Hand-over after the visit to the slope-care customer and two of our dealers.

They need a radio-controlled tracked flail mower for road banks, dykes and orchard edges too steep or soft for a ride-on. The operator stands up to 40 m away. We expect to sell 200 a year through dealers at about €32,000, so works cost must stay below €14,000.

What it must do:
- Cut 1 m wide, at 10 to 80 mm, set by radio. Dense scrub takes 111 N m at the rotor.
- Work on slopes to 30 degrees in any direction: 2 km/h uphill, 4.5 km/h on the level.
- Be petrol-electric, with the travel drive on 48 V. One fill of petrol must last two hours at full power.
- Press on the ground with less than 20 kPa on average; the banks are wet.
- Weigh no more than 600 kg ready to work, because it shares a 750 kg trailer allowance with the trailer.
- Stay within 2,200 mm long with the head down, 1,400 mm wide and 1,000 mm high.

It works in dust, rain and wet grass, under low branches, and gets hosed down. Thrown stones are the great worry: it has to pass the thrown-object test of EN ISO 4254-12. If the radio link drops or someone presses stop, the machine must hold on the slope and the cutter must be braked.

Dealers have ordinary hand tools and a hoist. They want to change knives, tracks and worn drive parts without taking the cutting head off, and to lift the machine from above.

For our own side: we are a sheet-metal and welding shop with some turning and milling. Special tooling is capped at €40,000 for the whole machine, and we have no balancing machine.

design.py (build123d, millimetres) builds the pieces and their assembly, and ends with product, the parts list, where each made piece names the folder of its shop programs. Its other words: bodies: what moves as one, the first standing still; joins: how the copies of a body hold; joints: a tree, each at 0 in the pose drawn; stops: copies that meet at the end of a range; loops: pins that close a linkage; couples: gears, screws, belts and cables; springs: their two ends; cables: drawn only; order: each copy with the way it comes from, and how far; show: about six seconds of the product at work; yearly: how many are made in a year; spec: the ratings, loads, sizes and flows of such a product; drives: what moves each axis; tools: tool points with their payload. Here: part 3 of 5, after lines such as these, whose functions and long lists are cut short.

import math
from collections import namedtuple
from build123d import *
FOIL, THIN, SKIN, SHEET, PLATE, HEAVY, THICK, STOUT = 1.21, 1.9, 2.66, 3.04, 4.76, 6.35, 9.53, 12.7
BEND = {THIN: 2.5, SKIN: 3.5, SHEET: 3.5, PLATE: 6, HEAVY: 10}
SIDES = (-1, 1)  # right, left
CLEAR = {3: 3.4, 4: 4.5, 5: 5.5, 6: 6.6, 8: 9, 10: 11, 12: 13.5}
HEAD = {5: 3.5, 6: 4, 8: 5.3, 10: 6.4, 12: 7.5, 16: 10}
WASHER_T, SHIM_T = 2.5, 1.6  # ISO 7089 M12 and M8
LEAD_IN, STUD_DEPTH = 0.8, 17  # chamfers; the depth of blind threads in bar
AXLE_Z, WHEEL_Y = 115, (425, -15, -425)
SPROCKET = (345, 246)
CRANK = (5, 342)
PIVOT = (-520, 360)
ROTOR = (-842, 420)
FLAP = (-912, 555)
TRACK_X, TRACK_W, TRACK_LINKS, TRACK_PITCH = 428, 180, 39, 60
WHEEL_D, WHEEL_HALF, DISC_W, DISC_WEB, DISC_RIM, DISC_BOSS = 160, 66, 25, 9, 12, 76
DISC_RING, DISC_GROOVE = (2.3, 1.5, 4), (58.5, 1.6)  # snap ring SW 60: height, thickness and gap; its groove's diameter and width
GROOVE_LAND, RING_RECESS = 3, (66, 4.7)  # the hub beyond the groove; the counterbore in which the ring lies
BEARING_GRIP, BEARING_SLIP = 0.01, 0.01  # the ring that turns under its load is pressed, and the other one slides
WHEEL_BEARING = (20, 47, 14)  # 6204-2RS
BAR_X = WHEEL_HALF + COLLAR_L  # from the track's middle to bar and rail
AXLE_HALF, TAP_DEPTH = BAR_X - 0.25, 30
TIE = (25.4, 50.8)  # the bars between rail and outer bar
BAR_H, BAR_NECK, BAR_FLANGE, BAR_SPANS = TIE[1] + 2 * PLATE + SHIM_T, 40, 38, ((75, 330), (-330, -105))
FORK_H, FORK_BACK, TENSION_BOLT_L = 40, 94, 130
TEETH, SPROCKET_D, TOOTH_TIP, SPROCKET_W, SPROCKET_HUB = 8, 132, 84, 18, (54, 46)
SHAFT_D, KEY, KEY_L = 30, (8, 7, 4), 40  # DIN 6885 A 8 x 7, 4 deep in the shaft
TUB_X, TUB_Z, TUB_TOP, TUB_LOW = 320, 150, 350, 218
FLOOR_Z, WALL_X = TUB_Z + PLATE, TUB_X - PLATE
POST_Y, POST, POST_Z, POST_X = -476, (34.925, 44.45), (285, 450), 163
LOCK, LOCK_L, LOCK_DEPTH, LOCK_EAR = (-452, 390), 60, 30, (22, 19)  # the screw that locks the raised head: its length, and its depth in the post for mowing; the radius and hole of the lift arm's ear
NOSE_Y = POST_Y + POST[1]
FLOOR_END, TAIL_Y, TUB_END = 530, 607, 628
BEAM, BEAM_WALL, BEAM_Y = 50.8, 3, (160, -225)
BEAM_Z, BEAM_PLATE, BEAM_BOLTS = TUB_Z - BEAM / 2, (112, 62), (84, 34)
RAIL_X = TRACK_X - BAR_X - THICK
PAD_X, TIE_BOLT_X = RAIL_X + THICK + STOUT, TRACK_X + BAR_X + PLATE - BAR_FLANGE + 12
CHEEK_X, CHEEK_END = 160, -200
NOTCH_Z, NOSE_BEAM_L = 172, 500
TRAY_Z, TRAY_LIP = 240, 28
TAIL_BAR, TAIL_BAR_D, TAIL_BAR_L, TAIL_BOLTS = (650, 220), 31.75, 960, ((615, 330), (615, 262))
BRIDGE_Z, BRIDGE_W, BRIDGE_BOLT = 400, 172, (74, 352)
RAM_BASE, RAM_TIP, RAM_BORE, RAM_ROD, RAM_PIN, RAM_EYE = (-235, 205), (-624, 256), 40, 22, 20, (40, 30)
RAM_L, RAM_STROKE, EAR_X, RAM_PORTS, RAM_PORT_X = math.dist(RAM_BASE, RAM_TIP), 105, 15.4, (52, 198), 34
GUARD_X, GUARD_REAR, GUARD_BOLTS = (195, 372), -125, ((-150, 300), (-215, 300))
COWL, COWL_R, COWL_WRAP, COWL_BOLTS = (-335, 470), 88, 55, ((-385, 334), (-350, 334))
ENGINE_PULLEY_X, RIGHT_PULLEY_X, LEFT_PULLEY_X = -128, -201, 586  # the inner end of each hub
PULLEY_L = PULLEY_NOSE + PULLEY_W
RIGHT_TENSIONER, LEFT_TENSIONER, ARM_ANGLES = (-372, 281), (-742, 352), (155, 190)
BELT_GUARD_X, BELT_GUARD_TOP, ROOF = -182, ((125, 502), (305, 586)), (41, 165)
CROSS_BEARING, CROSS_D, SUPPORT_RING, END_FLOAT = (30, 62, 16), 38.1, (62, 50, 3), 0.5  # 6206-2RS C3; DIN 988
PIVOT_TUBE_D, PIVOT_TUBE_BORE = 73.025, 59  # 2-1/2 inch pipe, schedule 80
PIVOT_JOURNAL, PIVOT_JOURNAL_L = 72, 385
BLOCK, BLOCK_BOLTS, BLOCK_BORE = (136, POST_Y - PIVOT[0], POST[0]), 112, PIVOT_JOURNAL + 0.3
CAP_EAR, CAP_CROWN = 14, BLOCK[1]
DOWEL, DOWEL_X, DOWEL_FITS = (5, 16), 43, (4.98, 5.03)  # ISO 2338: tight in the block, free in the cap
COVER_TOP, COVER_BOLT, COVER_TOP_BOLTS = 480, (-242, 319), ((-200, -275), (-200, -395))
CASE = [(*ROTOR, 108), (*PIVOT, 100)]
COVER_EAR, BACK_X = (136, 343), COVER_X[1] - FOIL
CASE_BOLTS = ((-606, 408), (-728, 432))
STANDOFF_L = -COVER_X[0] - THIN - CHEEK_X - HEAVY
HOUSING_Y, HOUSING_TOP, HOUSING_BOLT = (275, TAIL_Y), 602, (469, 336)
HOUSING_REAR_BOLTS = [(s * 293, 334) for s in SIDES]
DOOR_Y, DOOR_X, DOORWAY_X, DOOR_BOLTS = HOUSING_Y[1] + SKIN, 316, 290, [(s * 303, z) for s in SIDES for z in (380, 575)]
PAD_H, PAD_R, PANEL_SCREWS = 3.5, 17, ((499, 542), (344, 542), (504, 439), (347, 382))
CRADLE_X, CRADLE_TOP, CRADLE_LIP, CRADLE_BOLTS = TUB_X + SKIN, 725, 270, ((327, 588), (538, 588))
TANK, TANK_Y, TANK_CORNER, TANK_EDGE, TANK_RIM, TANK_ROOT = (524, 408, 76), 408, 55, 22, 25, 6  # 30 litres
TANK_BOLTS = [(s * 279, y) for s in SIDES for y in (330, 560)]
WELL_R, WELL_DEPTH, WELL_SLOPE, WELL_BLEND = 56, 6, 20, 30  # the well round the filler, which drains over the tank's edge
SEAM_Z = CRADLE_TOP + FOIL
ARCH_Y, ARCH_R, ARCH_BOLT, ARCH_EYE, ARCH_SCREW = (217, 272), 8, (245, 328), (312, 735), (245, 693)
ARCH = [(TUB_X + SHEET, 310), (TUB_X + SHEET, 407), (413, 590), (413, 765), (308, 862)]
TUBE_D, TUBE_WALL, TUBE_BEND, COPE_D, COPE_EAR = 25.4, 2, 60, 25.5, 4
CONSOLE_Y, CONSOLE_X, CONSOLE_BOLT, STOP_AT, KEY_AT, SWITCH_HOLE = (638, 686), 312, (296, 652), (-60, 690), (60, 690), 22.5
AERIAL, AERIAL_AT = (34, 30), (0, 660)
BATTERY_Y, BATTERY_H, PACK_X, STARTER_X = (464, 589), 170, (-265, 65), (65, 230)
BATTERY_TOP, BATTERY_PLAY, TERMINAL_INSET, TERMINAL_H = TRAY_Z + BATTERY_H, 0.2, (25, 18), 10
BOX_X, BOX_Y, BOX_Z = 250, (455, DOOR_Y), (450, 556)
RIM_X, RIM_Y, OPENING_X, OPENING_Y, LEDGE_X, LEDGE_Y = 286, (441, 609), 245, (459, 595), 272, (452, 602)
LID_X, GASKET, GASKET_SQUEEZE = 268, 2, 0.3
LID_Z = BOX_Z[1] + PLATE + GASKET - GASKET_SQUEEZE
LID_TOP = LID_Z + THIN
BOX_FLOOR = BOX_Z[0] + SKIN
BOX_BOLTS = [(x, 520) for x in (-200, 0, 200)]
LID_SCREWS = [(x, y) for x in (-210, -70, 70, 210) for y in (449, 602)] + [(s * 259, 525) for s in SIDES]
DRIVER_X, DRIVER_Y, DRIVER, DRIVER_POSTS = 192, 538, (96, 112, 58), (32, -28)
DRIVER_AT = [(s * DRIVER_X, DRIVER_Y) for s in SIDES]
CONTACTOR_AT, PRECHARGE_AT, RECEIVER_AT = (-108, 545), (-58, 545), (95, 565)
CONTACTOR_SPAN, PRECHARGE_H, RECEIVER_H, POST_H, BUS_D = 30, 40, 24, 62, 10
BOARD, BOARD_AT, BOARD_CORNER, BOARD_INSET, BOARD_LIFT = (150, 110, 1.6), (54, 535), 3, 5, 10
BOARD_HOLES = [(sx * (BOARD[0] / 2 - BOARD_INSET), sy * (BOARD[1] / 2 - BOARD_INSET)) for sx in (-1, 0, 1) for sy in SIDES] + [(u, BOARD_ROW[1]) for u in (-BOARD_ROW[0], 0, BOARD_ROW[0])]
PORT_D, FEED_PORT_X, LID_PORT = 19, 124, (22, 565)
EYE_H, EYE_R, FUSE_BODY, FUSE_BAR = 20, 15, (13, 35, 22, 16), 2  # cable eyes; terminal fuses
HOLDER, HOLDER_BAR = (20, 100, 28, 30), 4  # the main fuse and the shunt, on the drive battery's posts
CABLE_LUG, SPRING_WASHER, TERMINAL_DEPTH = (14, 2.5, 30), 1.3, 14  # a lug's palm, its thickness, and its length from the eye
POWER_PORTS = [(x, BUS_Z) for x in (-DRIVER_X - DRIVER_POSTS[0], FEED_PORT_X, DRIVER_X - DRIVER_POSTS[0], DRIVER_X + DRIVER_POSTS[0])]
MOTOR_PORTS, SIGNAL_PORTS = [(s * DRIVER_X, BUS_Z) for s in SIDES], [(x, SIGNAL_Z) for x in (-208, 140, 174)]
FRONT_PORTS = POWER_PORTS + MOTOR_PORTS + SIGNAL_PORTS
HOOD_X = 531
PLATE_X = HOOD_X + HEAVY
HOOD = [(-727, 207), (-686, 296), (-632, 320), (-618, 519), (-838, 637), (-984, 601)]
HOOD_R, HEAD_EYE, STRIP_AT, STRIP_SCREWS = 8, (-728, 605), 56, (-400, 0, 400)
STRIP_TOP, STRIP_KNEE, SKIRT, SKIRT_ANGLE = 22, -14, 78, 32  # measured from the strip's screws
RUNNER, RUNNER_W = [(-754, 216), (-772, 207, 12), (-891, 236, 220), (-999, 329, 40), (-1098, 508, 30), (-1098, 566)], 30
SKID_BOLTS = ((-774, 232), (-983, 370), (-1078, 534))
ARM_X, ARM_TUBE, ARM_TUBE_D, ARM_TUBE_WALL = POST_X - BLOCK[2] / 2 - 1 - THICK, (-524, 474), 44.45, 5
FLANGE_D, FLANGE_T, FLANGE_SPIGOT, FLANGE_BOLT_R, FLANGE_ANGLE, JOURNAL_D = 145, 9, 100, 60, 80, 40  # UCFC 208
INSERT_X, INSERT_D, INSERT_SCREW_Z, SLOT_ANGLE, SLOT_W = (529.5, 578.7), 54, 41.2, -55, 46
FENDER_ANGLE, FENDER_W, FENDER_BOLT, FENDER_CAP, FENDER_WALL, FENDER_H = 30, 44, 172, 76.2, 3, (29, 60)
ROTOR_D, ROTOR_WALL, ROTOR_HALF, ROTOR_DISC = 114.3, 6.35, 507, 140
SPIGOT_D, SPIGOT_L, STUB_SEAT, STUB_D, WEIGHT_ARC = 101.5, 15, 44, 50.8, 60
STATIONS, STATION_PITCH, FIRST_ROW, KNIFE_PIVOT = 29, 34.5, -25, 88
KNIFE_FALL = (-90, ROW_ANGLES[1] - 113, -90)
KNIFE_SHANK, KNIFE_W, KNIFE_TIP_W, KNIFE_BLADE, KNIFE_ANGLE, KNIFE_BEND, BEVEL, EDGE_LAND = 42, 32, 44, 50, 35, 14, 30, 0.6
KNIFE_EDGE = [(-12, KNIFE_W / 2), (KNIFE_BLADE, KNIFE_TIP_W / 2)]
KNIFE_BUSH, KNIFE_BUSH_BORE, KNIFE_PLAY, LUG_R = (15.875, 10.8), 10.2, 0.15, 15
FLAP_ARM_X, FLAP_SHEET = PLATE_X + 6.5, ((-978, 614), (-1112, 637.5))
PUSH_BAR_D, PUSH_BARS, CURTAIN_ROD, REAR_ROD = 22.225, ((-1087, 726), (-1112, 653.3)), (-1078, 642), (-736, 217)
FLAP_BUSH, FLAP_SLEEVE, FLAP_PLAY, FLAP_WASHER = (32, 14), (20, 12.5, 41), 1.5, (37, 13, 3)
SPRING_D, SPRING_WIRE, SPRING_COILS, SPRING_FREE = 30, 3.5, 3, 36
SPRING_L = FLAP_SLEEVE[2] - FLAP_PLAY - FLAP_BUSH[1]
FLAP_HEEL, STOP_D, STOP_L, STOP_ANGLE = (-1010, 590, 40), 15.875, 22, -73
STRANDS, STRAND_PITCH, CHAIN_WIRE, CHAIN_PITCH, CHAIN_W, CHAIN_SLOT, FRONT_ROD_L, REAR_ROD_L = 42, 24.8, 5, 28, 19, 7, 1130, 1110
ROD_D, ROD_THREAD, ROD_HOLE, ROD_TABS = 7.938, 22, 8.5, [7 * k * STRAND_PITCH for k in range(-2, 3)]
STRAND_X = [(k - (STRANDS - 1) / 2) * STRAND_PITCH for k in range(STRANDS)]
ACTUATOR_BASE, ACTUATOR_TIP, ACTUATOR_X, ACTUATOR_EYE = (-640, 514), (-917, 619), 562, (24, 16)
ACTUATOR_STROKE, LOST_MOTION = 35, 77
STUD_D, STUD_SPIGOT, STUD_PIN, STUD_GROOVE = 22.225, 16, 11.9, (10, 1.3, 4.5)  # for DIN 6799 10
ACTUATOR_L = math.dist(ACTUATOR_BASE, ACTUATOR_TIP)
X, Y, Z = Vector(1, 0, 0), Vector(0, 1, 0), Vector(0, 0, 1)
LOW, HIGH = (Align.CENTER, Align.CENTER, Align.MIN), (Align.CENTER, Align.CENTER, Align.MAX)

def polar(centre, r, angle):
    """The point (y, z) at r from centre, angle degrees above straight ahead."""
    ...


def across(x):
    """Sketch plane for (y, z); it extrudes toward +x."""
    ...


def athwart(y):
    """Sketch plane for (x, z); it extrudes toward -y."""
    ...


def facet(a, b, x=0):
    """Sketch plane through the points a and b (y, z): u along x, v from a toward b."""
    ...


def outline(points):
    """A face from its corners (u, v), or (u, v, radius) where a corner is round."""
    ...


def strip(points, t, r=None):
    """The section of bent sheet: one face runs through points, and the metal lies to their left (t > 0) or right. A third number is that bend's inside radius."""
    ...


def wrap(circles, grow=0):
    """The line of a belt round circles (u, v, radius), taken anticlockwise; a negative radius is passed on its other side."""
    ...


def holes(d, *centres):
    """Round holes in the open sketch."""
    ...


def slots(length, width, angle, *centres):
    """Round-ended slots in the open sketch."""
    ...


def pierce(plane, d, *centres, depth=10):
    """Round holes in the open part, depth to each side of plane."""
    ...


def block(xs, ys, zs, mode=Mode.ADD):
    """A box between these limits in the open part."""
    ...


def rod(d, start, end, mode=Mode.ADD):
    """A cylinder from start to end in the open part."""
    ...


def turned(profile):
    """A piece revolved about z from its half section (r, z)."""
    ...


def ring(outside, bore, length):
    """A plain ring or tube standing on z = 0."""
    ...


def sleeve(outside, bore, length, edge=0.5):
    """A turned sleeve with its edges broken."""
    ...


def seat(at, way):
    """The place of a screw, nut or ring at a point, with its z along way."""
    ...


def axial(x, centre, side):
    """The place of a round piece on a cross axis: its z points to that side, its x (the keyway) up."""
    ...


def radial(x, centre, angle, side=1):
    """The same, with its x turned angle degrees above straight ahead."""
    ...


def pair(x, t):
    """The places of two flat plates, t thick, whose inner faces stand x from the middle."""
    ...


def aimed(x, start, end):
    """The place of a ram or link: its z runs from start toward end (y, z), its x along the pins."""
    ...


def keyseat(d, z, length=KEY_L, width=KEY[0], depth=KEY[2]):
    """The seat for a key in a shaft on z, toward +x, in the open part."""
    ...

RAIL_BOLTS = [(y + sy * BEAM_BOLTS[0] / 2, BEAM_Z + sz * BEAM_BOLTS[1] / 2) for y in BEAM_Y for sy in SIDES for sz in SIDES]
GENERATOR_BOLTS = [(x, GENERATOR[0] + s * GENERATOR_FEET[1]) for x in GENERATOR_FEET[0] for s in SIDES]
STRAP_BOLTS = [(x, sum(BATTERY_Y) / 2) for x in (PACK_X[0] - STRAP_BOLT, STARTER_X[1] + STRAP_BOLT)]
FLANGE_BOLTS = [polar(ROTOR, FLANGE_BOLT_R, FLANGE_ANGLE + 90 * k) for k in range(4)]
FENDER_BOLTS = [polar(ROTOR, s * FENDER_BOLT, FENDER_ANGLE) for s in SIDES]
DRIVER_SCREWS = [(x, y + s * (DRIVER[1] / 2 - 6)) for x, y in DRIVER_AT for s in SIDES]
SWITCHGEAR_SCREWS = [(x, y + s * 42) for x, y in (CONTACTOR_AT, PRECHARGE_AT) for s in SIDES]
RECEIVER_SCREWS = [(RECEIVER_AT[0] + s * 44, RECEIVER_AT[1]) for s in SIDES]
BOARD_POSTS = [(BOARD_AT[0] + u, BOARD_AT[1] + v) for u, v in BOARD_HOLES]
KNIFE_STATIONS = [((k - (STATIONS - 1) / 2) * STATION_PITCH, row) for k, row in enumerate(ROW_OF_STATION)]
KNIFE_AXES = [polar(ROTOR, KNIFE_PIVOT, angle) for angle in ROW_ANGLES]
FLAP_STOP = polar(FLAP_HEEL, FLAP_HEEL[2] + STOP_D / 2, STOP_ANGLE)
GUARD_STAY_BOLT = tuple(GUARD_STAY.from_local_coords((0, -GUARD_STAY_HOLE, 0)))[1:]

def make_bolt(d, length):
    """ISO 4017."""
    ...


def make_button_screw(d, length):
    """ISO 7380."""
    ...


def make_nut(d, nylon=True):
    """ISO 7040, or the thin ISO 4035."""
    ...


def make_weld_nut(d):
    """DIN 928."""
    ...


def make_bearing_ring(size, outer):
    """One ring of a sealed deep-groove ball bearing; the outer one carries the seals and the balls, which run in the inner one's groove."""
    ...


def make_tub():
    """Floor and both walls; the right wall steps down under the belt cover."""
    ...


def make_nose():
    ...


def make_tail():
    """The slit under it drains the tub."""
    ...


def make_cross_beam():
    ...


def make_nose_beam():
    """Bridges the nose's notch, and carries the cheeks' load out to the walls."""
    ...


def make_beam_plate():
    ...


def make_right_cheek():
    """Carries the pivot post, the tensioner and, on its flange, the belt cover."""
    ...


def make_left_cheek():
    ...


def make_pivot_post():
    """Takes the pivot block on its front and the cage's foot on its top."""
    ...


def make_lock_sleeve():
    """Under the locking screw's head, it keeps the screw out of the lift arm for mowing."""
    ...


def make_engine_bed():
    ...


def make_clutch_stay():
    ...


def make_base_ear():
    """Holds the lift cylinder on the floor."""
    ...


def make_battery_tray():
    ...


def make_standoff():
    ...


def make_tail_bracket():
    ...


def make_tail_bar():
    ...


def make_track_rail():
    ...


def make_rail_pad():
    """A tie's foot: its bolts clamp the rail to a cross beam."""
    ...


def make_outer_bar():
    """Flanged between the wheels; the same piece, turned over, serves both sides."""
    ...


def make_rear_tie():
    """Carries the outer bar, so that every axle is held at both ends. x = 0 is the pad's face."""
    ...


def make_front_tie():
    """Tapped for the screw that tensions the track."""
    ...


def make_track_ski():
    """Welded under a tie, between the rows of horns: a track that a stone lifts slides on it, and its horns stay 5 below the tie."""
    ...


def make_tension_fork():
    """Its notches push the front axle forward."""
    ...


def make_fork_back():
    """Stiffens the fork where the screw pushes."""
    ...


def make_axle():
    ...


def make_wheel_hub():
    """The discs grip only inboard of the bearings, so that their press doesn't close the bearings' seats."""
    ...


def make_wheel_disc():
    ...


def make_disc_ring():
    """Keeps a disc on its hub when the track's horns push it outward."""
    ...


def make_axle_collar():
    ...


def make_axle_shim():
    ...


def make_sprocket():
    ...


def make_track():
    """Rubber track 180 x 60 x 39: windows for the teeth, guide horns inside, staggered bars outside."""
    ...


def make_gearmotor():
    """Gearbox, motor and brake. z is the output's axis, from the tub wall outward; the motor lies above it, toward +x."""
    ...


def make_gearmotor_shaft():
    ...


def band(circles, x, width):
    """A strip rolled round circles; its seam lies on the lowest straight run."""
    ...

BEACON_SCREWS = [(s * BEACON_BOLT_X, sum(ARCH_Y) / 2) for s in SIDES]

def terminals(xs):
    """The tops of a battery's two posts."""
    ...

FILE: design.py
def make_control_box():
    """Welded tight with its ends and rim. The drivers give their heat, 80 W at rated load, to its floor."""
    (front, rear), (floor, top) = BOX_Y, BOX_Z
    with BuildPart() as box:
        with BuildSketch(across(0)):
            add(strip([(front, top), (front, floor), (rear, floor), (rear, top)], SKIN))
        extrude(amount=BOX_X, both=True)
        pierce(athwart(rear), CLEAR[6], *BOX_BOLTS)
        pierce(athwart(front), SWITCH_HOLE, *FRONT_PORTS)
        pierce(Plane.XY.offset(floor), CLEAR[5], *DRIVER_SCREWS, *SWITCHGEAR_SCREWS)
        pierce(Plane.XY.offset(floor), 4.2, *BOARD_POSTS)
    return box.part


def make_box_end():
    front, rear = BOX_Y[0] + SKIN, BOX_Y[1] - SKIN
    with BuildPart() as end:
        with BuildSketch(Plane.YZ):
            add(outline([(front, BOX_Z[1]), (front, BOX_FLOOR, BEND[SKIN]), (rear, BOX_FLOOR, BEND[SKIN]), (rear, BOX_Z[1])]))
        extrude(amount=SKIN)
    return end.part


def box_frame(half, screw, t):
    """A flat frame round the box's opening."""
    with BuildPart() as frame:
        with BuildSketch():
            with Locations((0, sum(RIM_Y) / 2)):
                RectangleRounded(2 * half, RIM_Y[1] - RIM_Y[0], 4)
            with Locations((0, sum(OPENING_Y) / 2)):
                RectangleRounded(2 * OPENING_X, OPENING_Y[1] - OPENING_Y[0], 4, mode=Mode.SUBTRACT)
            holes(screw, *LID_SCREWS)
        extrude(amount=t)
    return frame.part


def make_box_rim():
    """Tapped for the lid; its ends ride on the ledges."""
    return box_frame(RIM_X, 5, PLATE)


def make_lid_gasket():
    return box_frame(LID_X, CLEAR[5], GASKET)


def make_box_lid():
    with BuildPart() as lid:
        with BuildSketch():
            with Locations((0, sum(RIM_Y) / 2)):
                RectangleRounded(2 * LID_X, RIM_Y[1] - RIM_Y[0], 4)
            holes(CLEAR[5], *LID_SCREWS)
            holes(CLEAR[4], *RECEIVER_SCREWS)
            holes(8.5, RECEIVER_AT)  # the receiver's base seals it
            holes(SWITCH_HOLE, LID_PORT)
        extrude(amount=THIN)
    return lid.part


def footed(width, length, height, span, d=5):
    """A bought case on a base plate with two screw holes, span apart along y."""
    with BuildPart() as case:
        with BuildSketch():
            RectangleRounded(width, span + 12, 4)
            holes(CLEAR[d], (0, span / 2), (0, -span / 2))
        extrude(amount=3)
        with BuildSketch():
            RectangleRounded(width, length, 4)
        extrude(amount=height)
    return case.part


DRIVER_TERMINALS = [(side * DRIVER_POSTS[0], DRIVER_POSTS[1]) for side in SIDES]


def make_motor_driver():
    with BuildPart() as driver:
        add(footed(DRIVER[0], DRIVER[1] - 30, DRIVER[2] - 8, DRIVER[1] - 12))
        with Locations((0, 12, DRIVER[2] - 8)):
            with GridLocations(11, 0, 8, 1):
                Box(3, 50, 8, align=LOW)
        with Locations(*DRIVER_TERMINALS):
            Cylinder(6, POST_H, align=LOW)
        pierce(Plane.XY.offset(POST_H), 6, *DRIVER_TERMINALS, depth=TERMINAL_DEPTH)
        block((-11, 11), (DRIVER_POSTS[1] - 10, DRIVER_POSTS[1] + 10), (0, POST_H + 16))  # keyed socket for phases, Hall sensors and brake
    return driver.part


def make_contactor():
    with BuildPart() as contactor:
        add(footed(46, 60, 52, 84))
        with GridLocations(0, CONTACTOR_SPAN, 1, 2):
            Cylinder(5, POST_H, align=LOW)
    return contactor.part


def make_precharge_unit():
    return footed(30, 64, PRECHARGE_H, 84)


def make_holder():
    """The covered holder of the main fuses, or of the shunt. It lies on the battery, with its bar under a terminal's screw at the origin."""
    start, end, width, height = HOLDER
    with BuildPart() as holder:
        block((-10, start), (-10, 10), (0, HOLDER_BAR))
        block((start, end), (-width / 2, width / 2), (-TERMINAL_H, height - TERMINAL_H))
        pierce(Plane.XY, CLEAR[6], (0, 0))
    return holder.part


def make_cable_lug():
    width, t, length = CABLE_LUG
    with BuildPart() as lug:
        with BuildSketch():
            add(Face(wrap([(0, 0, width / 2), (14, 0, 4)])))
            holes(CLEAR[6], (0, 0))
        extrude(amount=t)
        rod(BUS_D - 0.4, (12, 0, BUS_D / 2), (length, 0, BUS_D / 2))
    return lug.part


def make_terminal_screw():
    """M6 x 16, with a captive spring washer."""
    with BuildPart() as screw:
        with Locations((0, 0, SPRING_WASHER)):
            add(make_bolt(6, 16))
        Cylinder(CABLE_LUG[0] / 2, SPRING_WASHER, align=LOW)
    return screw.part


def make_terminal_cap():
    """Pushed over a terminal screw's head."""
    return turned([(5.6, 0), (10, 0), (9, HEAD[6] + 2.5, 2), (0, HEAD[6] + 2.5), (0, HEAD[6]), (5.6, HEAD[6])])


def make_terminal_fuse():
    """Its bar lies under a terminal's screw, at the origin."""
    start, end, width, height = FUSE_BODY
    with BuildPart() as fuse:
        block((-8, start), (-8, 8), (0, FUSE_BAR))
        block((start, end), (-width / 2, width / 2), (0, height))
        pierce(Plane.XY, CLEAR[6], (0, 0))
    return fuse.part


def make_receiver():
    return footed(52, 70, RECEIVER_H, 88, 4)


def make_control_board():
    with BuildPart() as board:
        with BuildSketch():
            RectangleRounded(*BOARD[:2], BOARD_CORNER)
            holes(3.2, *BOARD_HOLES)
        extrude(amount=BOARD[2])
    return board.part


def make_cable_eye():
    """Welded on by its foot; a lead runs through its grommet, along z, and is tied to it."""
    with BuildPart() as eye:
        with BuildSketch():
            add(outline([(-EYE_H, -EYE_R), (EYE_R, -EYE_R, EYE_R - 2), (EYE_R, EYE_R, EYE_R - 2), (-EYE_H, EYE_R)]))
            holes(PORT_D, (0, 0))
        extrude(amount=SKIN)
    return eye.part


def make_grommet():
    r, bore = PORT_D / 2, PORT_D / 2 - 2
    return turned([(bore, -2), (r + 1.2, -2), (r + 1.2, 0), (r, 0), (r, SKIN), (r + 2, SKIN), (r + 2, SKIN + 2), (bore, SKIN + 2)])


# ---------------------------------------------------------------- head
def make_hood():
    """Its rear lip is notched to space the curtain's chains."""
    with BuildPart() as hood:
        with BuildSketch(across(0)):
            add(strip(HOOD, SHEET, HOOD_R))
        extrude(amount=HOOD_X, both=True)
        with BuildSketch(facet(HOOD[0], HOOD[1])):
            with Locations(*[(x, 0) for x in STRAND_X]):
                Rectangle(CHAIN_SLOT, 48)
        extrude(amount=2 * SHEET, both=True, mode=Mode.SUBTRACT)
        pierce(facet(HOOD[0], HOOD[1]), CLEAR[6], *[(x, STRIP_AT) for x in STRIP_SCREWS])
    return hood.part


def hood_room():
    """The side view of all that the hood's outer face encloses."""
    return outline([HOOD[0], *[(*p, HOOD_R + SHEET * (k != 0)) for k, p in enumerate(HOOD[1:-1])], HOOD[-1]])


def make_wear_strip():
    """Its skirt stands between the rear chains and the rotor: swept forward round its edge, they stay 9 outside the knives' circle."""
    angle = math.radians(SKIRT_ANGLE)
    with BuildPart() as wear:
        with BuildSketch(Plane.YZ):
            add(strip([(STRIP_TOP, 0), (STRIP_KNEE, 0), (STRIP_KNEE - SKIRT * math.cos(angle), SKIRT * math.sin(angle))], -SHEET))
        extrude(amount=HOOD_X - 10, both=True)
        pierce(Plane.XY, CLEAR[6], *[(x, 0) for x in STRIP_SCREWS])
    return wear.part


def make_rod_tab():
    """Carries the rear rod between two chains."""
    centre = tuple(facet(HOOD[0], HOOD[1]).to_local_coords(Vector(0, *REAR_ROD)))[1:]
    with BuildPart() as tab:
        with BuildSketch(Plane.YZ):
            add(Face(wrap([(*centre, 9), (4, 0, 2), (22, 0, 2)])))
            Rectangle(60, 2 * SHEET, mode=Mode.SUBTRACT)
            holes(ROD_HOLE, centre)
        extrude(amount=SHEET / 2, both=True)
    return tab.part


def make_shear_bar():
    """Counter teeth under the hood's front."""
    with BuildPart() as bar:
        with BuildSketch():
            with Locations((0, 6)):
                Rectangle(2 * HOOD_X - 2, 12)
            with Locations(*[(x, 12) for x, _ in KNIFE_STATIONS]):
                add(outline([(-12, 0), (12, 0), (0, 16, 2)]))
        extrude(amount=PLATE)
    return bar.part


def side_plate(rear):
    """rear: the corners between the hood's lower and upper rear edges."""
    with BuildSketch(Plane.YZ) as plate:
        front = [(-665, 562, 40), (-712, 627, 22), (-800, 624, 40), (-838, 644, 8), (-1072, 581, 30), (-1094, 568, 10), (-1094, 508, 30), (-996, 332, 40), (-890, 240, 220), (-772, 211, 12), (-748, 199, 8), (-718, 199, 8), (-680, 291, 20)]
        add(outline(front + rear))
        holes(26, HEAD_EYE)
        holes(FLANGE_SPIGOT + 0.4, ROTOR)
        with Locations(polar(ROTOR, 130, SLOT_ANGLE)):
            Rectangle(200, SLOT_W, rotation=-SLOT_ANGLE, mode=Mode.SUBTRACT)  # lets the rotor in
        holes(CLEAR[12], *FLANGE_BOLTS, FLAP)
        holes(CLEAR[10], *SKID_BOLTS)
        holes(ROD_HOLE, REAR_ROD)
        holes(STOP_D + 0.3, FLAP_STOP)
    return plate.sketch_local


def make_right_side_plate():
    with BuildPart() as plate:
        with BuildSketch(Plane.YZ):
            add(side_plate([(-621, 300, 6), (-621, 330, 20), (-598, 420, 40), (-608, 521, 6)]))
            holes(CLEAR[10], *FENDER_BOLTS)
        extrude(amount=HEAVY)
    return plate.part


def make_left_side_plate():
    """Reaches back round the pivot tube, as the back of the belt case."""
    with BuildPart() as plate:
        with BuildSketch(Plane.YZ):
            add(side_plate([(-621, 282), (-608, 521)]))
            add(Face(wrap([(*PIVOT, 112), (-640, 470, 50), (-660, 330, 50)])))
            holes(PIVOT_TUBE_D + 0.4, PIVOT)
            holes(CLEAR[12], LEFT_TENSIONER)
            holes(STUD_SPIGOT + 0.3, ACTUATOR_BASE)
        extrude(amount=HEAVY)
    return plate.part


SEAT_DEPTH = CROSS_BEARING[2] + SUPPORT_RING[2] + END_FLOAT / 2


def make_pivot_tube():
    """z = 0 is its right end, from which it is turned to beyond the left pivot block. The bearings' outer rings slide in it."""
    r, ri, seat_r, journal = PIVOT_TUBE_D / 2, PIVOT_TUBE_BORE / 2, CROSS_BEARING[1] / 2 + BEARING_SLIP, PIVOT_JOURNAL / 2
    length = LEFT_PULLEY_X - RIGHT_PULLEY_X
    end = lambda outside: [(ri, SEAT_DEPTH), (seat_r, SEAT_DEPTH), (seat_r, LEAD_IN), (seat_r + LEAD_IN, 0), (outside - LEAD_IN, 0), (outside, LEAD_IN)]
    return turned([*end(journal), (journal, PIVOT_JOURNAL_L), (r, PIVOT_JOURNAL_L + 1), *[(radius, length - z) for radius, z in end(r)[::-1]]])


def make_lift_arm():
    """Welded to the pivot tube on its inner side only; the outer side faces the pivot block."""
    with BuildPart() as arm:
        with BuildSketch(Plane.YZ):
            add(Face(wrap([(*PIVOT, 48), (*LOCK, LOCK_EAR[0]), (*ARM_TUBE, 31), (-622, 505, 12), (-640, 335, 16)])))
            add(hood_room(), mode=Mode.SUBTRACT)
            holes(PIVOT_JOURNAL + 0.4, PIVOT)
            holes(ARM_TUBE_D + 0.4, ARM_TUBE)
            holes(LOCK_EAR[1], LOCK)
        extrude(amount=THICK)
    return arm.part


def make_arm_tube():
    return ring(ARM_TUBE_D, ARM_TUBE_D - 2 * ARM_TUBE_WALL, 2 * (ARM_X + THICK + 4))


def make_hood_ear():
    """Takes the lift cylinder's push to hood and pivot tube."""
    with BuildPart() as ear:
        with BuildSketch(Plane.YZ):
            add(Face(wrap([(*RAM_TIP, 28), (*PIVOT, 48), (-640, 400, 14), (-668, 312, 14)])))
            add(hood_room(), mode=Mode.SUBTRACT)
            holes(PIVOT_JOURNAL + 0.4, PIVOT)
            holes(RAM_PIN + 0.4, RAM_TIP)
        extrude(amount=THICK)
    return ear.part


def pivot_half(dowel):
    """Half of a greased plain bearing."""
    length, depth, width = BLOCK
    with BuildPart() as half:
        block((-length / 2, length / 2), (0, depth), (-width / 2, width / 2))
        Cylinder(BLOCK_BORE / 2, width, mode=Mode.SUBTRACT)
        pierce(Plane.XZ, CLEAR[12], *[(s * BLOCK_BOLTS / 2, 0) for s in SIDES], depth=depth)
        pierce(Plane.XZ, dowel, *[(s * DOWEL_X, 0) for s in SIDES], depth=DOWEL[1] / 2 + 1)
    return half.part


def make_pivot_block():
    return pivot_half(DOWEL_FITS[0])


def make_pivot_cap():
    """The other half, with the grease hole.."""
    length, _, width = BLOCK
    with BuildPart() as cap:
        add(pivot_half(DOWEL_FITS[1]))
        for side in SIDES:
            block((side * CAP_CROWN, side * length), (CAP_EAR, CAP_CROWN), (-width, width), Mode.SUBTRACT)
        pierce(athwart(CAP_CROWN), 6, (0, 0), depth=20)
    return cap.part


CROSS_SHAFT_L = LEFT_PULLEY_X - RIGHT_PULLEY_X + 2 * (PULLEY_L - 1)
PULLEY_KEY_Z = PULLEY_L / 2 - 1  # from a shaft's end to the middle of its key


def make_cross_shaft():
    """z = 0 is its right end.."""
    shoulder, journal = PULLEY_L - 1 + CROSS_BEARING[2], (SHAFT_D + BEARING_GRIP) / 2
    end = [(0, TAP_DEPTH), (6, TAP_DEPTH), (6, 0), (journal - LEAD_IN, 0), (journal, LEAD_IN), (journal, shoulder), (CROSS_D / 2, shoulder)]
    with BuildPart() as shaft:
        add(turned(end + [(r, CROSS_SHAFT_L - z) for r, z in end[::-1]]))
        keyseat(SHAFT_D, PULLEY_KEY_Z)
        keyseat(SHAFT_D, CROSS_SHAFT_L - PULLEY_KEY_Z)
    return shaft.part


def make_case_band():
    with BuildPart() as piece:
        add(band(CASE, PLATE_X, STANDOFF_L))
        with BuildSketch(across(PLATE_X)):
            add(outline([ROTOR, polar(ROTOR, 150, SLOT_ANGLE + 26), polar(ROTOR, 150, SLOT_ANGLE - 26)]))  # clears the skid's tongue
        extrude(amount=PLATE + 1, mode=Mode.SUBTRACT)
    return piece.part


def make_case_face():
    with BuildPart() as face:
        with BuildSketch(across(PLATE_X + STANDOFF_L)):
            add(Face(wrap(CASE)))
            holes(CLEAR[8], *CASE_BOLTS)
            slots(54, 7, 70, *[(-640 - 26 * k, 440 + 5 * k) for k in range(3)])
        extrude(amount=THIN)
    return face.part

def make_skid_plate():
    """Its tongue closes the rotor's slot in the side plate."""
    tongue = [polar(polar(ROTOR, 78, SLOT_ANGLE), s * 30, SLOT_ANGLE + 90) for s in (1, -1)]
    with BuildPart() as plate:
        with BuildSketch(Plane.YZ):
            add(outline([*RUNNER, (-1066, 566, 12), (-985, 392, 12), (-950, 340, 16), (*tongue[0], 4), (*tongue[1], 4), (-878, 294, 8), (-775, 258, 20), (-754, 236, 8)]))
            holes(CLEAR[10], *SKID_BOLTS)
        extrude(amount=PLATE)
    return plate.part


def make_runner():
    with BuildPart() as runner:
        with BuildSketch(Plane.YZ):
            add(strip(RUNNER, PLATE))
        extrude(amount=RUNNER_W)
    return runner.part


def make_flange_housing():
    """UCFC 208; z = 0 is the face that bears on the side plate."""
    with BuildPart() as housing:
        add(turned([(27.1, -10), (FLANGE_SPIGOT / 2, -10), (FLANGE_SPIGOT / 2, 0), (FLANGE_D / 2, 0), (FLANGE_D / 2, FLANGE_T, 3), (47, FLANGE_T), (45, 26, 3), (27.1, 26)]))
        with PolarLocations(FLANGE_BOLT_R, 4):
            Cylinder(7, FLANGE_T, align=LOW, mode=Mode.SUBTRACT)
    return housing.part


INSERT_SCREWS = [X.rotate(Axis.Z, angle) for angle in (-60, 60)]


def make_flange_insert():
    """The inner ring, which its two set screws lock to the journal."""
    with BuildPart() as insert:
        add(ring(INSERT_D, JOURNAL_D, INSERT_X[1] - INSERT_X[0]))
        for way in INSERT_SCREWS:
            rod(8, Z * INSERT_SCREW_Z, Z * INSERT_SCREW_Z + way * INSERT_D, Mode.SUBTRACT)
    return insert.part


FENDER_RAMP = [(198, 0), (140, 0), (122, 36), (FENDER_CAP / 2 + 0.6, 53)]


def make_fender_ramp():
    """Half of the bearing's guard: x runs out from the rotor's axis, z away from the side plate."""
    with BuildPart() as ramp:
        with BuildSketch(Plane.XZ):
            add(strip(FENDER_RAMP[::-1], SHEET))
        extrude(amount=FENDER_W / 2, both=True)
        pierce(Plane.XY, CLEAR[10], (FENDER_BOLT, 0))
        a, b = Vector(FENDER_RAMP[2][0], 0, FENDER_RAMP[2][1]), Vector(FENDER_RAMP[3][0], 0, FENDER_RAMP[3][1])
        pierce(Plane(a + (b - a) * 0.34, z_dir=Y.cross(a - b)), 24, (0, 0))
    return ramp.part


def make_fender_rib():
    inner = math.sqrt((FENDER_CAP / 2) ** 2 - (FENDER_W / 2) ** 2)
    with BuildPart() as rib:
        with BuildSketch(Plane.XZ):
            add(outline([(inner, FENDER_H[0]), (74, FENDER_H[0], 5), (80, 0), (198, 0), (198, 9, 3), (128, 44, 60), (inner, FENDER_H[1])]))
        extrude(amount=SHEET)
    return rib.part


def make_fender_cap():
    return ring(FENDER_CAP, FENDER_CAP - 2 * FENDER_WALL, FENDER_H[1] - FENDER_H[0])


def make_fender_lid():
    with BuildPart() as lid:
        Cylinder(FENDER_CAP / 2 - 1, SHEET, align=LOW)
    return lid.part


# ---------------------------------------------------------------- rotor
# Spigots and shoulders centre its pieces for welding. It is then straightened, and balanced with its knives in two planes to G16 (0.07 off centre).
def make_rotor_tube():
    return ring(ROTOR_D, ROTOR_D - 2 * ROTOR_WALL, 2 * ROTOR_HALF)


def make_rotor_disc():
    """Its spigot centres it in the tube, and its rim keeps grass from winding toward the bearing."""
    bore, spigot = STUB_SEAT / 2, SPIGOT_D / 2
    return turned([(bore, -SPIGOT_L), (spigot - LEAD_IN, -SPIGOT_L), (spigot, LEAD_IN - SPIGOT_L), (spigot, 0), (ROTOR_DISC / 2, 0), (ROTOR_DISC / 2, THICK), (bore + LEAD_IN, THICK), (bore, THICK - LEAD_IN)])


def make_balance_weight():
    """Two at each end. They lie opposite on a true rotor."""
    with BuildPart() as weight:
        with BuildSketch():
            Circle(ROTOR_DISC / 2)
            Circle(ROTOR_D / 2, mode=Mode.SUBTRACT)
            add(outline([(0, 0), *[polar((0, 0), -ROTOR_DISC, side * WEIGHT_ARC / 2) for side in SIDES]]), mode=Mode.INTERSECT)
        extrude(amount=THICK / 2, both=True)
    return weight.part


STUB_SHOULDER = INSERT_X[0] - 2.5  # room for the welded hood's width; the bearings' set screws locate the rotor


def stub_root():
    """The half section of a stub up to its journal; z is measured from the rotor's middle."""
    start, collar, r = ROTOR_HALF - SPIGOT_L, ROTOR_HALF + THICK, STUB_SEAT / 2 - BEARING_SLIP
    return [(0, start), (r - LEAD_IN, start), (r, start + LEAD_IN), (r, collar), (STUB_D / 2, collar), (STUB_D / 2, STUB_SHOULDER), (JOURNAL_D / 2, STUB_SHOULDER)]


def make_idle_stub():
    end = INSERT_X[1] + 3
    return turned([*stub_root(), (JOURNAL_D / 2, end - 1), (JOURNAL_D / 2 - 1, end), (0, end)])


DRIVE_STUB_END = LEFT_PULLEY_X + PULLEY_L - 1


def make_drive_stub():
    end = DRIVE_STUB_END
    with BuildPart() as stub:
        add(turned([*stub_root(), (JOURNAL_D / 2, LEFT_PULLEY_X - 1), (JOURNAL_D / 2 - 1, LEFT_PULLEY_X), (SHAFT_D / 2, LEFT_PULLEY_X), (SHAFT_D / 2, end - LEAD_IN), (SHAFT_D / 2 - LEAD_IN, end), (6, end), (6, end - TAP_DEPTH), (0, end - TAP_DEPTH)]))
        keyseat(SHAFT_D, end - PULLEY_KEY_Z)
    return stub.part


def make_lug():
    """The rotor's axis is z; the lug stands out along x."""
    with BuildPart() as lug:
        with BuildSketch():
            add(Face(wrap([(ROTOR_D / 2 - 26, 0, 26), (KNIFE_PIVOT, 0, LUG_R)])))
            Circle(ROTOR_D / 2, mode=Mode.SUBTRACT)
            holes(10.4, (KNIFE_PIVOT, 0))
        extrude(amount=HEAVY)
    return lug.part


def knife_shank():
    """The plane of the shank's inner face, at its eye; the blade lies on z = 0 and points along x."""
    back = Vector(-math.cos(math.radians(KNIFE_ANGLE)), 0, -math.sin(math.radians(KNIFE_ANGLE)))
    return Plane(back * KNIFE_SHANK, x_dir=-back, z_dir=(-back).cross(Y))


def knife_blank():
    heel = knife_shank().from_local_coords((-KNIFE_W / 2, 0, 0))
    with BuildPart() as blank:
        with BuildSketch(Plane.XZ):
            add(strip([(heel.X, heel.Z), (0, 0), (KNIFE_BLADE, 0)], PLATE, KNIFE_BEND))
        extrude(amount=KNIFE_TIP_W / 2, both=True)
        with BuildSketch(Plane.XY.offset(PLATE)):
            for side in SIDES:
                add(outline([(-80, side * KNIFE_W / 2), *[(x, side * y) for x, y in KNIFE_EDGE], (KNIFE_BLADE, side * 30), (-80, side * 30)]))
        extrude(amount=-50, mode=Mode.SUBTRACT)
        fillet(blank.edges().filter_by(knife_shank().location.z_axis).sort_by(Axis.X)[:2], KNIFE_W / 2 - 1)
        pierce(knife_shank(), KNIFE_BUSH[0] + 0.5, (0, 0))
    return blank.part


def make_knife():
    """Both edges are bevelled, so that a worn knife can be turned round."""
    rise = 2 * PLATE
    with BuildPart() as knife:
        add(knife_blank())
        for side in SIDES:
            start, end = [Vector(x, side * y, EDGE_LAND) for x, y in KNIFE_EDGE]
            along = (end - start).normalized()
            with BuildSketch(Plane(start, x_dir=Z, z_dir=along)):
                add(outline([(0, 0), (rise, side * rise / math.tan(math.radians(BEVEL))), (rise, -side), (0, -side)]))
            extrude(amount=2 * KNIFE_BLADE, dir=along, mode=Mode.SUBTRACT)
    return knife.part


def make_knife_bush():
    return ring(KNIFE_BUSH[0], KNIFE_BUSH_BORE, KNIFE_BUSH[1])


# ---------------------------------------------------------------- flap and curtains
def bracket_head():
    """The circles that bound a bracket from the foot of its horn forward."""
    return [(-1012, 668, -45), (*PUSH_BARS[0], 18), (*PUSH_BARS[1], 18)]


def bracket_holes():
    holes(PUSH_BAR_D + 0.4, *PUSH_BARS)
    holes(ROD_HOLE, CURTAIN_ROD)
    add(Face(wrap([(-1085, 674, 14), (-1086, 692, 8)])), mode=Mode.SUBTRACT)


def flap_arm(tail):
    with BuildPart() as arm:
        with BuildSketch(Plane.YZ):
            add(Face(wrap([(*FLAP, 28), *tail, *bracket_head(), FLAP_HEEL])))
            bracket_holes()
            holes(FLAP_BUSH[0] + 0.3, FLAP)
        extrude(amount=HEAVY)
    return arm.part


def make_right_flap_arm():
    return flap_arm([(-975, 591, 30)])


def make_left_flap_arm():
    """With a lever for the actuator."""
    with BuildPart() as arm:
        add(flap_arm([(*ACTUATOR_TIP, 20)]))
        pierce(Plane.YZ, STUD_SPIGOT + 0.3, ACTUATOR_TIP)
    return arm.part


def make_flap_bracket():
    (y0, z0), (y1, z1) = FLAP_SHEET
    with BuildPart() as bracket:
        with BuildSketch(Plane.YZ):
            add(Face(wrap([(y0 - 8, z0 + 4, 8), (-1018, 674, -42), *bracket_head()[1:], (-1060, 610, 10)])))
            bracket_holes()
            slots(30, ROD_HOLE, 90, (CURTAIN_ROD[0], CURTAIN_ROD[1] - 11))
            slots(30, 20, 90, (PUSH_BARS[1][0], PUSH_BARS[1][1] - 10))
            add(outline([(y0 + 5, z0 + SHEET - 0.8), (y0 + 5, 590), (y1, 590), (y1, z1 + SHEET + 0.1)]), mode=Mode.SUBTRACT)
        extrude(amount=HEAVY / 2, both=True)
    return bracket.part


def make_flap_sheet():
    """v runs forward from its rear edge; the chains' top links stand in its slots."""
    length = math.dist(*FLAP_SHEET)
    with BuildPart() as sheet:
        with BuildSketch():
            with Locations((0, length / 2)):
                Rectangle(2 * FLAP_ARM_X, length)
            slots(44, CHAIN_SLOT, 90, *[(x, length - 28) for x in STRAND_X])
        extrude(amount=-SHEET)
    return sheet.part


def make_push_bar():
    return ring(PUSH_BAR_D, PUSH_BAR_D - 2 * TUBE_WALL, 2 * (FLAP_ARM_X + HEAVY))


def make_flap_bush():
    return sleeve(FLAP_BUSH[0], FLAP_SLEEVE[0] + 0.3, FLAP_BUSH[1])


def make_flap_sleeve():
    return sleeve(*FLAP_SLEEVE)


def make_flap_spring():
    """Presses on the bush's end, and keeps the flap from rattling."""
    return ring(SPRING_D, SPRING_D - 2 * SPRING_WIRE, SPRING_L)


def make_flap_stop():
    """The shut flap rests on two of these, which take a push on its bars when the head is down. z = 0 is the side plate's outer face."""
    with BuildPart() as stop:
        rod(STOP_D, (0, 0, -HEAVY), (0, 0, STOP_L))
    return stop.part


def make_strand(links):
    """Chain, hanging from a rod of 8 along x. Five links reach 142, which keeps the front curtain 7 outside the knives' circle."""
    r = (CHAIN_W - CHAIN_WIRE) / 2
    with BuildPart() as link:
        with BuildSketch(Plane.YZ, mode=Mode.PRIVATE) as path:
            SlotOverall(CHAIN_PITCH + CHAIN_WIRE, 2 * r, rotation=90)
        with BuildSketch(Plane.XY):
            with Locations((0, r)):
                Circle(CHAIN_WIRE / 2)
        sweep(path=path.sketch.wire())
    with BuildPart() as strand:
        with Locations(*[Location((0, 0, 4 - CHAIN_PITCH / 2 - k * (CHAIN_PITCH + 0.3)), (0, 0, 90 * (k % 2))) for k in range(links)]):
            add(link.part)
    return strand.part


def curtain_rod(length):
    """Plain bar, threaded M8 at its ends."""
    with BuildPart() as piece:
        Cylinder(ROD_D / 2, length, align=HIGH)
    return piece.part


def make_front_rod():
    return curtain_rod(FRONT_ROD_L)


def make_rear_rod():
    return curtain_rod(REAR_ROD_L)


def actuator_post(face):
    """A stud welded into a plate."""
    shoulder = ACTUATOR_X - ACTUATOR_EYE[1] / 2 - 0.2 - face
    groove, r, (root, width, tip) = shoulder + ACTUATOR_EYE[1] + 0.4, STUD_PIN / 2, STUD_GROOVE
    clip = [(r, groove), (root / 2, groove), (root / 2, groove + width), (r, groove + width)]
    return turned([(0, -HEAVY), (STUD_SPIGOT / 2, -HEAVY), (STUD_SPIGOT / 2, 0), (STUD_D / 2, 0), (STUD_D / 2, shoulder), (r, shoulder), *clip, (r, groove + tip - 0.5), (r - 0.5, groove + tip), (0, groove + tip)])


def make_base_post():
    return actuator_post(PLATE_X)


def make_tip_post():
    return actuator_post(FLAP_ARM_X + HEAVY)


def make_actuator():
    with BuildPart() as case:
        rod(ACTUATOR_EYE[0], (-ACTUATOR_EYE[1] / 2, 0, 0), (ACTUATOR_EYE[1] / 2, 0, 0))
        block((-ACTUATOR_EYE[1] / 2, ACTUATOR_EYE[1] / 2), (-9, 9), (0, 16))
        with BuildSketch(Plane.XY.offset(15)):
            with Locations((18, 0)):
                SlotOverall(72, 36)
        extrude(amount=34)
        rod(30, (0, 0, 49), (0, 0, 172))
        rod(34, (36, 0, 49), (36, 0, 118))
        rod(20.1, (0, 0, 85), (0, 0, 172), Mode.SUBTRACT)
        pierce(Plane.YZ, STUD_PIN + 0.2, (0, 0))
    return case.part


def make_actuator_rod():
    """It only pulls the flap open. Its eye is a slot, so that a push on the bars swings the flap on until its sheet lies on the side plates."""
    eye_d, width = ACTUATOR_EYE
    with BuildPart() as piece:
        rod(20, (0, 0, 85 + ACTUATOR_STROKE + 1), (0, 0, ACTUATOR_L - LOST_MOTION - 9))
        with BuildSketch(Plane.YZ):
            with Locations((0, ACTUATOR_L - LOST_MOTION / 2)):
                SlotCenterToCenter(LOST_MOTION, eye_d, rotation=90)
                SlotCenterToCenter(LOST_MOTION, STUD_PIN + 0.2, rotation=90, mode=Mode.SUBTRACT)
        extrude(amount=width / 2, both=True)
    return piece.part


def copies(piece, places):
    return [place * piece for place in places]


def bolts(d, length, places):
    return copies(make_bolt(d, length), places)


def on_sides(x, points, sides=SIDES, way=1):
    """Places at these points (y, z), x from the middle on each side, facing out or (way = -1) in."""
    return [axial(side * x, point, side * way) for side in sides for point in points]


def upright(z, points):
    return [Pos(*point, z) for point in points]


def hanging(z, points):
    return [seat((*point, z), -Z) for point in points]


def facing_front(y, points):
    return [seat((x, y, z), -Y) for x, z in points]


def eye(at, away, along):
    """The place of a cable eye whose hole lies at a point, away from the face that it stands on."""
    return Plane(at, x_dir=away, z_dir=along).location


FLANGES = [Plane((side * PLATE_X, *ROTOR), x_dir=Vector(0, *polar((0, 0), 1, FLANGE_ANGLE)), z_dir=X * side).location for side in SIDES]
LIP = facet(HOOD[0], HOOD[1]).location * Pos(0, STRIP_AT, 0)
HANDS = ("Right", "Left")

# Sheet and plate carry weld nuts: the thread, the copy, and the nuts' seats
NUT_SEATS = [
    (8, "Tub-1", on_sides(WALL_X, [*TAIL_BOLTS, HOUSING_BOLT], way=-1) + on_sides(WALL_X, GUARD_BOLTS, [1], -1)),
    (8, "Tail-1", facing_front(TAIL_Y - SHEET, HOUSING_REAR_BOLTS)),
    (10, "Tub-1", on_sides(WALL_X, [ARCH_BOLT], way=-1)),
    (6, "Battery tray-1", hanging(TRAY_Z - SHEET, STRAP_BOLTS)),
    (8, "Right cheek-1", hanging(COVER_TOP - THIN - HEAVY, COVER_TOP_BOLTS)),
    (12, "Right cheek-1", on_sides(CHEEK_X, [RIGHT_TENSIONER], [-1], -1)),
    (8, "Bridge-1", hanging(BRIDGE_Z, GENERATOR_BOLTS)),
    (6, "Belt guard-1", [axial(BELT_GUARD_X + SHEET, COVER_EAR, 1)]),
    (6, "Cowl end-1", on_sides(CHEEK_X - SHEET, COWL_BOLTS, [-1], -1)),
    (6, "Cowl end-2", on_sides(WALL_X - SHEET, COWL_BOLTS, [1], -1)),
    (8, "Guard side-1", on_sides(GUARD_X[0] + THIN, [GUARD_STAY_BOLT], [1])),
    (5, "Arch band-1", hanging(ARCH[4][1] - SHEET, BEACON_SCREWS)),
    (6, "Arch band-1", on_sides(ARCH[2][0] - SHEET, [ARCH_SCREW], way=-1)),
    (5, "Control box-1", hanging(BOX_Z[0], DRIVER_SCREWS + SWITCHGEAR_SCREWS)),
    (6, "Control box-1", facing_front(BOX_Y[1] - SKIN, BOX_BOLTS)),
    (4, "Box lid-1", hanging(LID_Z, RECEIVER_SCREWS)),
    (6, "Hood-1", [LIP * Location((x, 0, 0), (180, 0, 0)) for x in STRIP_SCREWS]),
    (10, "Right side plate-1", on_sides(HOOD_X, FENDER_BOLTS, [-1], -1)),
    *[seats for hand, side, flange in zip(HANDS, SIDES, FLANGES) for seats in (
        (5, f"{hand} housing-1", on_sides(TUB_X, PANEL_SCREWS, [side], -1)),
        (6, f"{hand} housing-1", on_sides(TUB_X, CRADLE_BOLTS, [side], -1) + facing_front(HOUSING_Y[1], [p for p in DOOR_BOLTS if p[0] * side > 0])),
        (6, f"{hand} cradle-1", hanging(CRADLE_TOP - SHEET, [(side * x, y) for x, y in (*TANK_BOLTS[2:], CONSOLE_BOLT)])),
        (10, f"{hand} side plate-1", on_sides(HOOD_X, SKID_BOLTS, [side], -1)),
        (12, f"{hand} side plate-1", on_sides(HOOD_X, [FLAP], [side], -1) + [flange * Rot(0, 0, 90 * k) * Location((FLANGE_BOLT_R, 0, -HEAVY), (180, 0, 0)) for k in range(4)]))],
]

# Cable eyes: where the leads run over the bridge, along the tub's wall, up the head and inside the arch
ARCH_MID, BRIDGE_RUN, TUB_RUN, HEAD_RUN = sum(ARCH_Y) / 2, (-205, 147, 207), (WALL_X - EYE_H, 300), (HOOD_X - EYE_H, -590)
ARCH_RUN = ARCH[2][0] - SHEET - EYE_H, ARCH[4][1] - SHEET - EYE_H
EYES = [
    *[("Bridge-1", eye((x, 300, BRIDGE_Z + PLATE + EYE_H), Z, -Y)) for x in BRIDGE_RUN],
    *[("Tub-1", eye((TUB_RUN[0], y, TUB_RUN[1]), -X, Y)) for y in (110, -110, -390)],
    ("Left side plate-1", eye((*HEAD_RUN, 480), -X, Z)),
    ("Arch band-1", eye((ARCH_RUN[0], ARCH_MID, 680), -X, Z)),
    ("Arch band-1", eye((150, ARCH_MID, ARCH_RUN[1]), -Z, X)),
]

# Terminals: the batteries' minus and plus, then the drivers' from right to left. The drive battery's carry the shunt and the main fuses; the 12 V plus and the left driver's plus a small fuse.
TERMINALS = [*terminals(PACK_X), *terminals(STARTER_X), *[(x + u, y + v, BOX_FLOOR + POST_H) for x, y in DRIVER_AT for u, v in DRIVER_TERMINALS]]
FUSED = {3: 180, 6: -90}  # the terminal, and where its fuse points
BARS = [HOLDER_BAR * (k < 2) + FUSE_BAR * (k in FUSED) for k in range(len(TERMINALS))]
LUG_ANGLES = [(), (), (-42, 140, -100), (-90,), (-90, 90), (44,), (135,), (-90, 90)]  # the lugs on each, from below; the screws keep 7 of thread or more
LUGS = {(k, n): Location((x, y, z + BARS[k] + n * CABLE_LUG[1]), (0, 0, angle)) for k, (x, y, z) in enumerate(TERMINALS) for n, angle in enumerate(LUG_ANGLES[k])}
TERMINAL_SEATS = [Pos(x, y, z + bar + len(angles) * CABLE_LUG[1]) for (x, y, z), bar, angles in zip(TERMINALS, BARS, LUG_ANGLES)]
PORTS = {"Power": facing_front(BOX_Y[0], POWER_PORTS), "Motor": facing_front(BOX_Y[0], MOTOR_PORTS), "Signal": [*facing_front(BOX_Y[0], SIGNAL_PORTS), Pos(*LID_PORT, LID_TOP)]}


def nut_seats(d):
    """The copy that carries each weld nut of a size, and its place."""
    return [(host, place) for size, host, places in NUT_SEATS if size == d for place in places]


def weld_nuts(d):
    return copies(make_weld_nut(d), [place for _, place in nut_seats(d)])


if __name__ == "__main__":
    axles = [(side, (y, AXLE_Z)) for side in SIDES for y in WHEEL_Y]
    at_axles = lambda x, chosen=axles: [axial(side * TRACK_X + end * x, centre, end) for side, centre in chosen for end in SIDES]
    fixed_axles, front_axles = [a for a in axles if a[1][0] != WHEEL_Y[2]], [a for a in axles if a[1][0] == WHEEL_Y[2]]
    axle_bolts = lambda lift: [axial(side * (TRACK_X + end * (BAR_X + t + lift)), centre, side * end) for side, centre in axles for end, t in ((-1, THICK), (1, PLATE))]
    shaft_ends = lambda lift: [*on_sides(TRACK_X + SPROCKET_HUB[1] / 2 + lift, [SPROCKET]), *on_sides(PULLEY_L - RIGHT_PULLEY_X + lift, [CRANK, PIVOT], [-1]), *on_sides(LEFT_PULLEY_X + PULLEY_L + lift, [PIVOT, ROTOR], [1])]
    key_at = lambda x, centre, d=SHAFT_D, depth=KEY[2]: axial(x, centre, 1) * Pos(d / 2 - depth, 0, 0)
    knife = lambda x, row, side: Plane((x + side * KNIFE_PLAY, *KNIFE_AXES[row]), x_dir=Vector(0, *polar((0, 0), 1, KNIFE_FALL[row])), z_dir=-X * side).location * Pos(0, 0, -PLATE) * knife_shank().location.inverse()
    head_side = lambda x: 1 if x >= 0 else -1
    fender = [Plane((-PLATE_X, *ROTOR), x_dir=Vector(0, *polar((0, 0), way, FENDER_ANGLE)), z_dir=-X).location for way in SIDES]
    ties = lambda y: [Location((side * PAD_X, y, AXLE_Z - SHIM_T / 2), (0, 0, 90 - 90 * side)) for side in SIDES]
    tie_bolts, fork_y = [(side * TIE_BOLT_X, y) for side in SIDES for y in BEAM_Y], WHEEL_Y[2] + FORK_BACK
    tensioners = [radial(-CHEEK_X - HEAVY, RIGHT_TENSIONER, ARM_ANGLES[0], -1), radial(PLATE_X + STOUT, LEFT_TENSIONER, ARM_ANGLES[1])]
    cross_bearings = [axial(RIGHT_PULLEY_X, PIVOT, 1), axial(LEFT_PULLEY_X, PIVOT, -1)]
    gearmotors, ram, actuator = on_sides(WALL_X, [SPROCKET]), aimed(0, RAM_BASE, RAM_TIP), aimed(ACTUATOR_X, ACTUATOR_BASE, ACTUATOR_TIP)
    well_floor, lug_x, rod_x = SEAM_Z + TANK[2] - WELL_DEPTH, KNIFE_BUSH[1] / 2 + HEAVY, FLAP_ARM_X + HEAVY + 0.5
    lip, sleeve_end = LIP * Pos(0, 0, SHEET), PLATE_X + FLAP_SLEEVE[2]
    switches = lambda y, way: [seat((x, y, z), way) for x, z in (STOP_AT, KEY_AT)]
    panel_nuts = [*switches(CONSOLE_Y[1] - SKIN, -Y), *hanging(CRADLE_TOP, [AERIAL_AT]), *[seat((x, BOX_Y[0] + SKIN, z), Y) for x, z in FRONT_PORTS], *hanging(LID_Z, [LID_PORT])]
    assembly = Compound(children=[
        make_tub(),  # Tub-1
        make_nose(),  # Nose-1
        Pos(0, NOSE_Y - PLATE - BEAM / 2, NOTCH_Z - BEAM / 2) * make_nose_beam(),  # Nose beam-1
        make_tail(),  # Tail-1
        *copies(make_cross_beam(), [Pos(0, y, BEAM_Z) for y in BEAM_Y]),  # Cross beam
        *copies(make_beam_plate(), [place * Pos(0, y, BEAM_Z) for place in pair(RAIL_X - STOUT, STOUT) for y in BEAM_Y]),  # Beam plate
        make_right_cheek(),  # Right cheek-1
        make_left_cheek(),  # Left cheek-1
        *copies(make_pivot_post(), [Pos(side * POST_X, 0, 0) for side in SIDES]),  # Pivot post
        axial(POST_X + POST[0] / 2, LOCK, 1) * make_lock_sleeve(),  # Lock sleeve-1
        axial(POST_X + POST[0] / 2 + LOCK_L - LOCK_DEPTH, LOCK, 1) * make_bolt(16, LOCK_L),  # Lock screw-1
        make_engine_bed(),  # Engine bed-1
        make_clutch_stay(),  # Clutch stay-1
        *copies(make_base_ear(), pair(EAR_X, THICK)),  # Base ear
        make_battery_tray(),  # Battery tray-1
        *copies(make_standoff(), [*on_sides(CHEEK_X + HEAVY, [COVER_BOLT], [-1]), *on_sides(PLATE_X, CASE_BOLTS, [1])]),  # Standoff
        *copies(make_tail_bracket(), pair(TUB_X, PLATE)),  # Tail bracket
        axial(-TAIL_BAR_L / 2, TAIL_BAR, 1) * make_tail_bar(),  # Tail bar-1
        *bolts(8, 16, on_sides(TUB_X + PLATE, TAIL_BOLTS)),  # Tail bolt
        *copies(make_track_rail(), pair(RAIL_X, THICK)),  # Track rail
        *copies(make_rail_pad(), [place * Pos(0, y, BEAM_Z) for place in pair(RAIL_X + THICK, STOUT) for y in BEAM_Y]),  # Rail pad
        *bolts(10, 35, on_sides(PAD_X, RAIL_BOLTS)),  # Rail bolt
        *copies(make_outer_bar(), [Location((side * (TRACK_X + BAR_X), 0, AXLE_Z), (0, 90 - 90 * side, 0)) for side in SIDES]),  # Outer bar
        *copies(make_rear_tie(), ties(BEAM_Y[0])),  # Rear tie
        *copies(make_front_tie(), ties(BEAM_Y[1])),  # Front tie
        *copies(make_track_ski(), [Pos(side * TRACK_X, y, 0) for side in SIDES for y in BEAM_Y]),  # Track ski
        *copies(ring(16, 8.4, SHIM_T), upright(AXLE_Z + BAR_H / 2 - PLATE - SHIM_T, tie_bolts)),  # Tie shim
        *copies(make_button_screw(8, 16), upright(AXLE_Z + BAR_H / 2, tie_bolts) + hanging(AXLE_Z - BAR_H / 2, tie_bolts)),  # Tie bolt
        *copies(make_fork_back(), [Pos(side * TRACK_X, fork_y, AXLE_Z) for side in SIDES]),  # Fork back
        *copies(make_tension_fork(), [Pos(side * TRACK_X, WHEEL_Y[2], AXLE_Z) for side in SIDES]),  # Tension fork
        *bolts(16, TENSION_BOLT_L, [seat((side * TRACK_X, fork_y + THICK + TENSION_BOLT_L, AXLE_Z), Y) for side in SIDES]),  # Tension bolt
        *copies(make_nut(16, False), [seat((side * TRACK_X, BEAM_Y[1] + TIE[0] / 2, AXLE_Z), Y) for side in SIDES]),  # Tension nut
        *copies(make_axle(), [axial(side * TRACK_X, centre, 1) for side, centre in axles]),  # Axle
        *copies(make_wheel_hub(), [axial(side * TRACK_X, centre, 1) for side, centre in axles]),  # Wheel hub
        *copies(make_wheel_disc(), at_axles(WHEEL_HALF - DISC_W)),  # Wheel disc
        *copies(make_disc_ring(), at_axles(WHEEL_HALF - GROOVE_LAND - DISC_GROOVE[1])),  # Disc ring
        *copies(make_bearing_ring(WHEEL_BEARING, False), at_axles(WHEEL_HALF - WHEEL_BEARING[2])),  # Wheel bearing inner
        *copies(make_bearing_ring(WHEEL_BEARING, True), at_axles(WHEEL_HALF - WHEEL_BEARING[2])),  # Wheel bearing outer
        *copies(make_axle_collar(), at_axles(WHEEL_HALF, fixed_axles)),  # Axle collar
        *copies(make_axle_shim(), at_axles(WHEEL_HALF, front_axles)),  # Axle shim
        *copies(ring(24, 13, WASHER_T), axle_bolts(0)),  # Axle washer
        *bolts(12, 30, axle_bolts(WASHER_T)),  # Axle bolt
        *copies(make_track(), [Pos(side * TRACK_X, 0, 0) for side in SIDES]),  # Track
        *copies(make_sprocket(), on_sides(TRACK_X, [SPROCKET])),  # Sprocket
        *copies(make_gearmotor(), gearmotors),  # Gearmotor
        *copies(make_gearmotor_shaft(), gearmotors),  # Gearmotor shaft
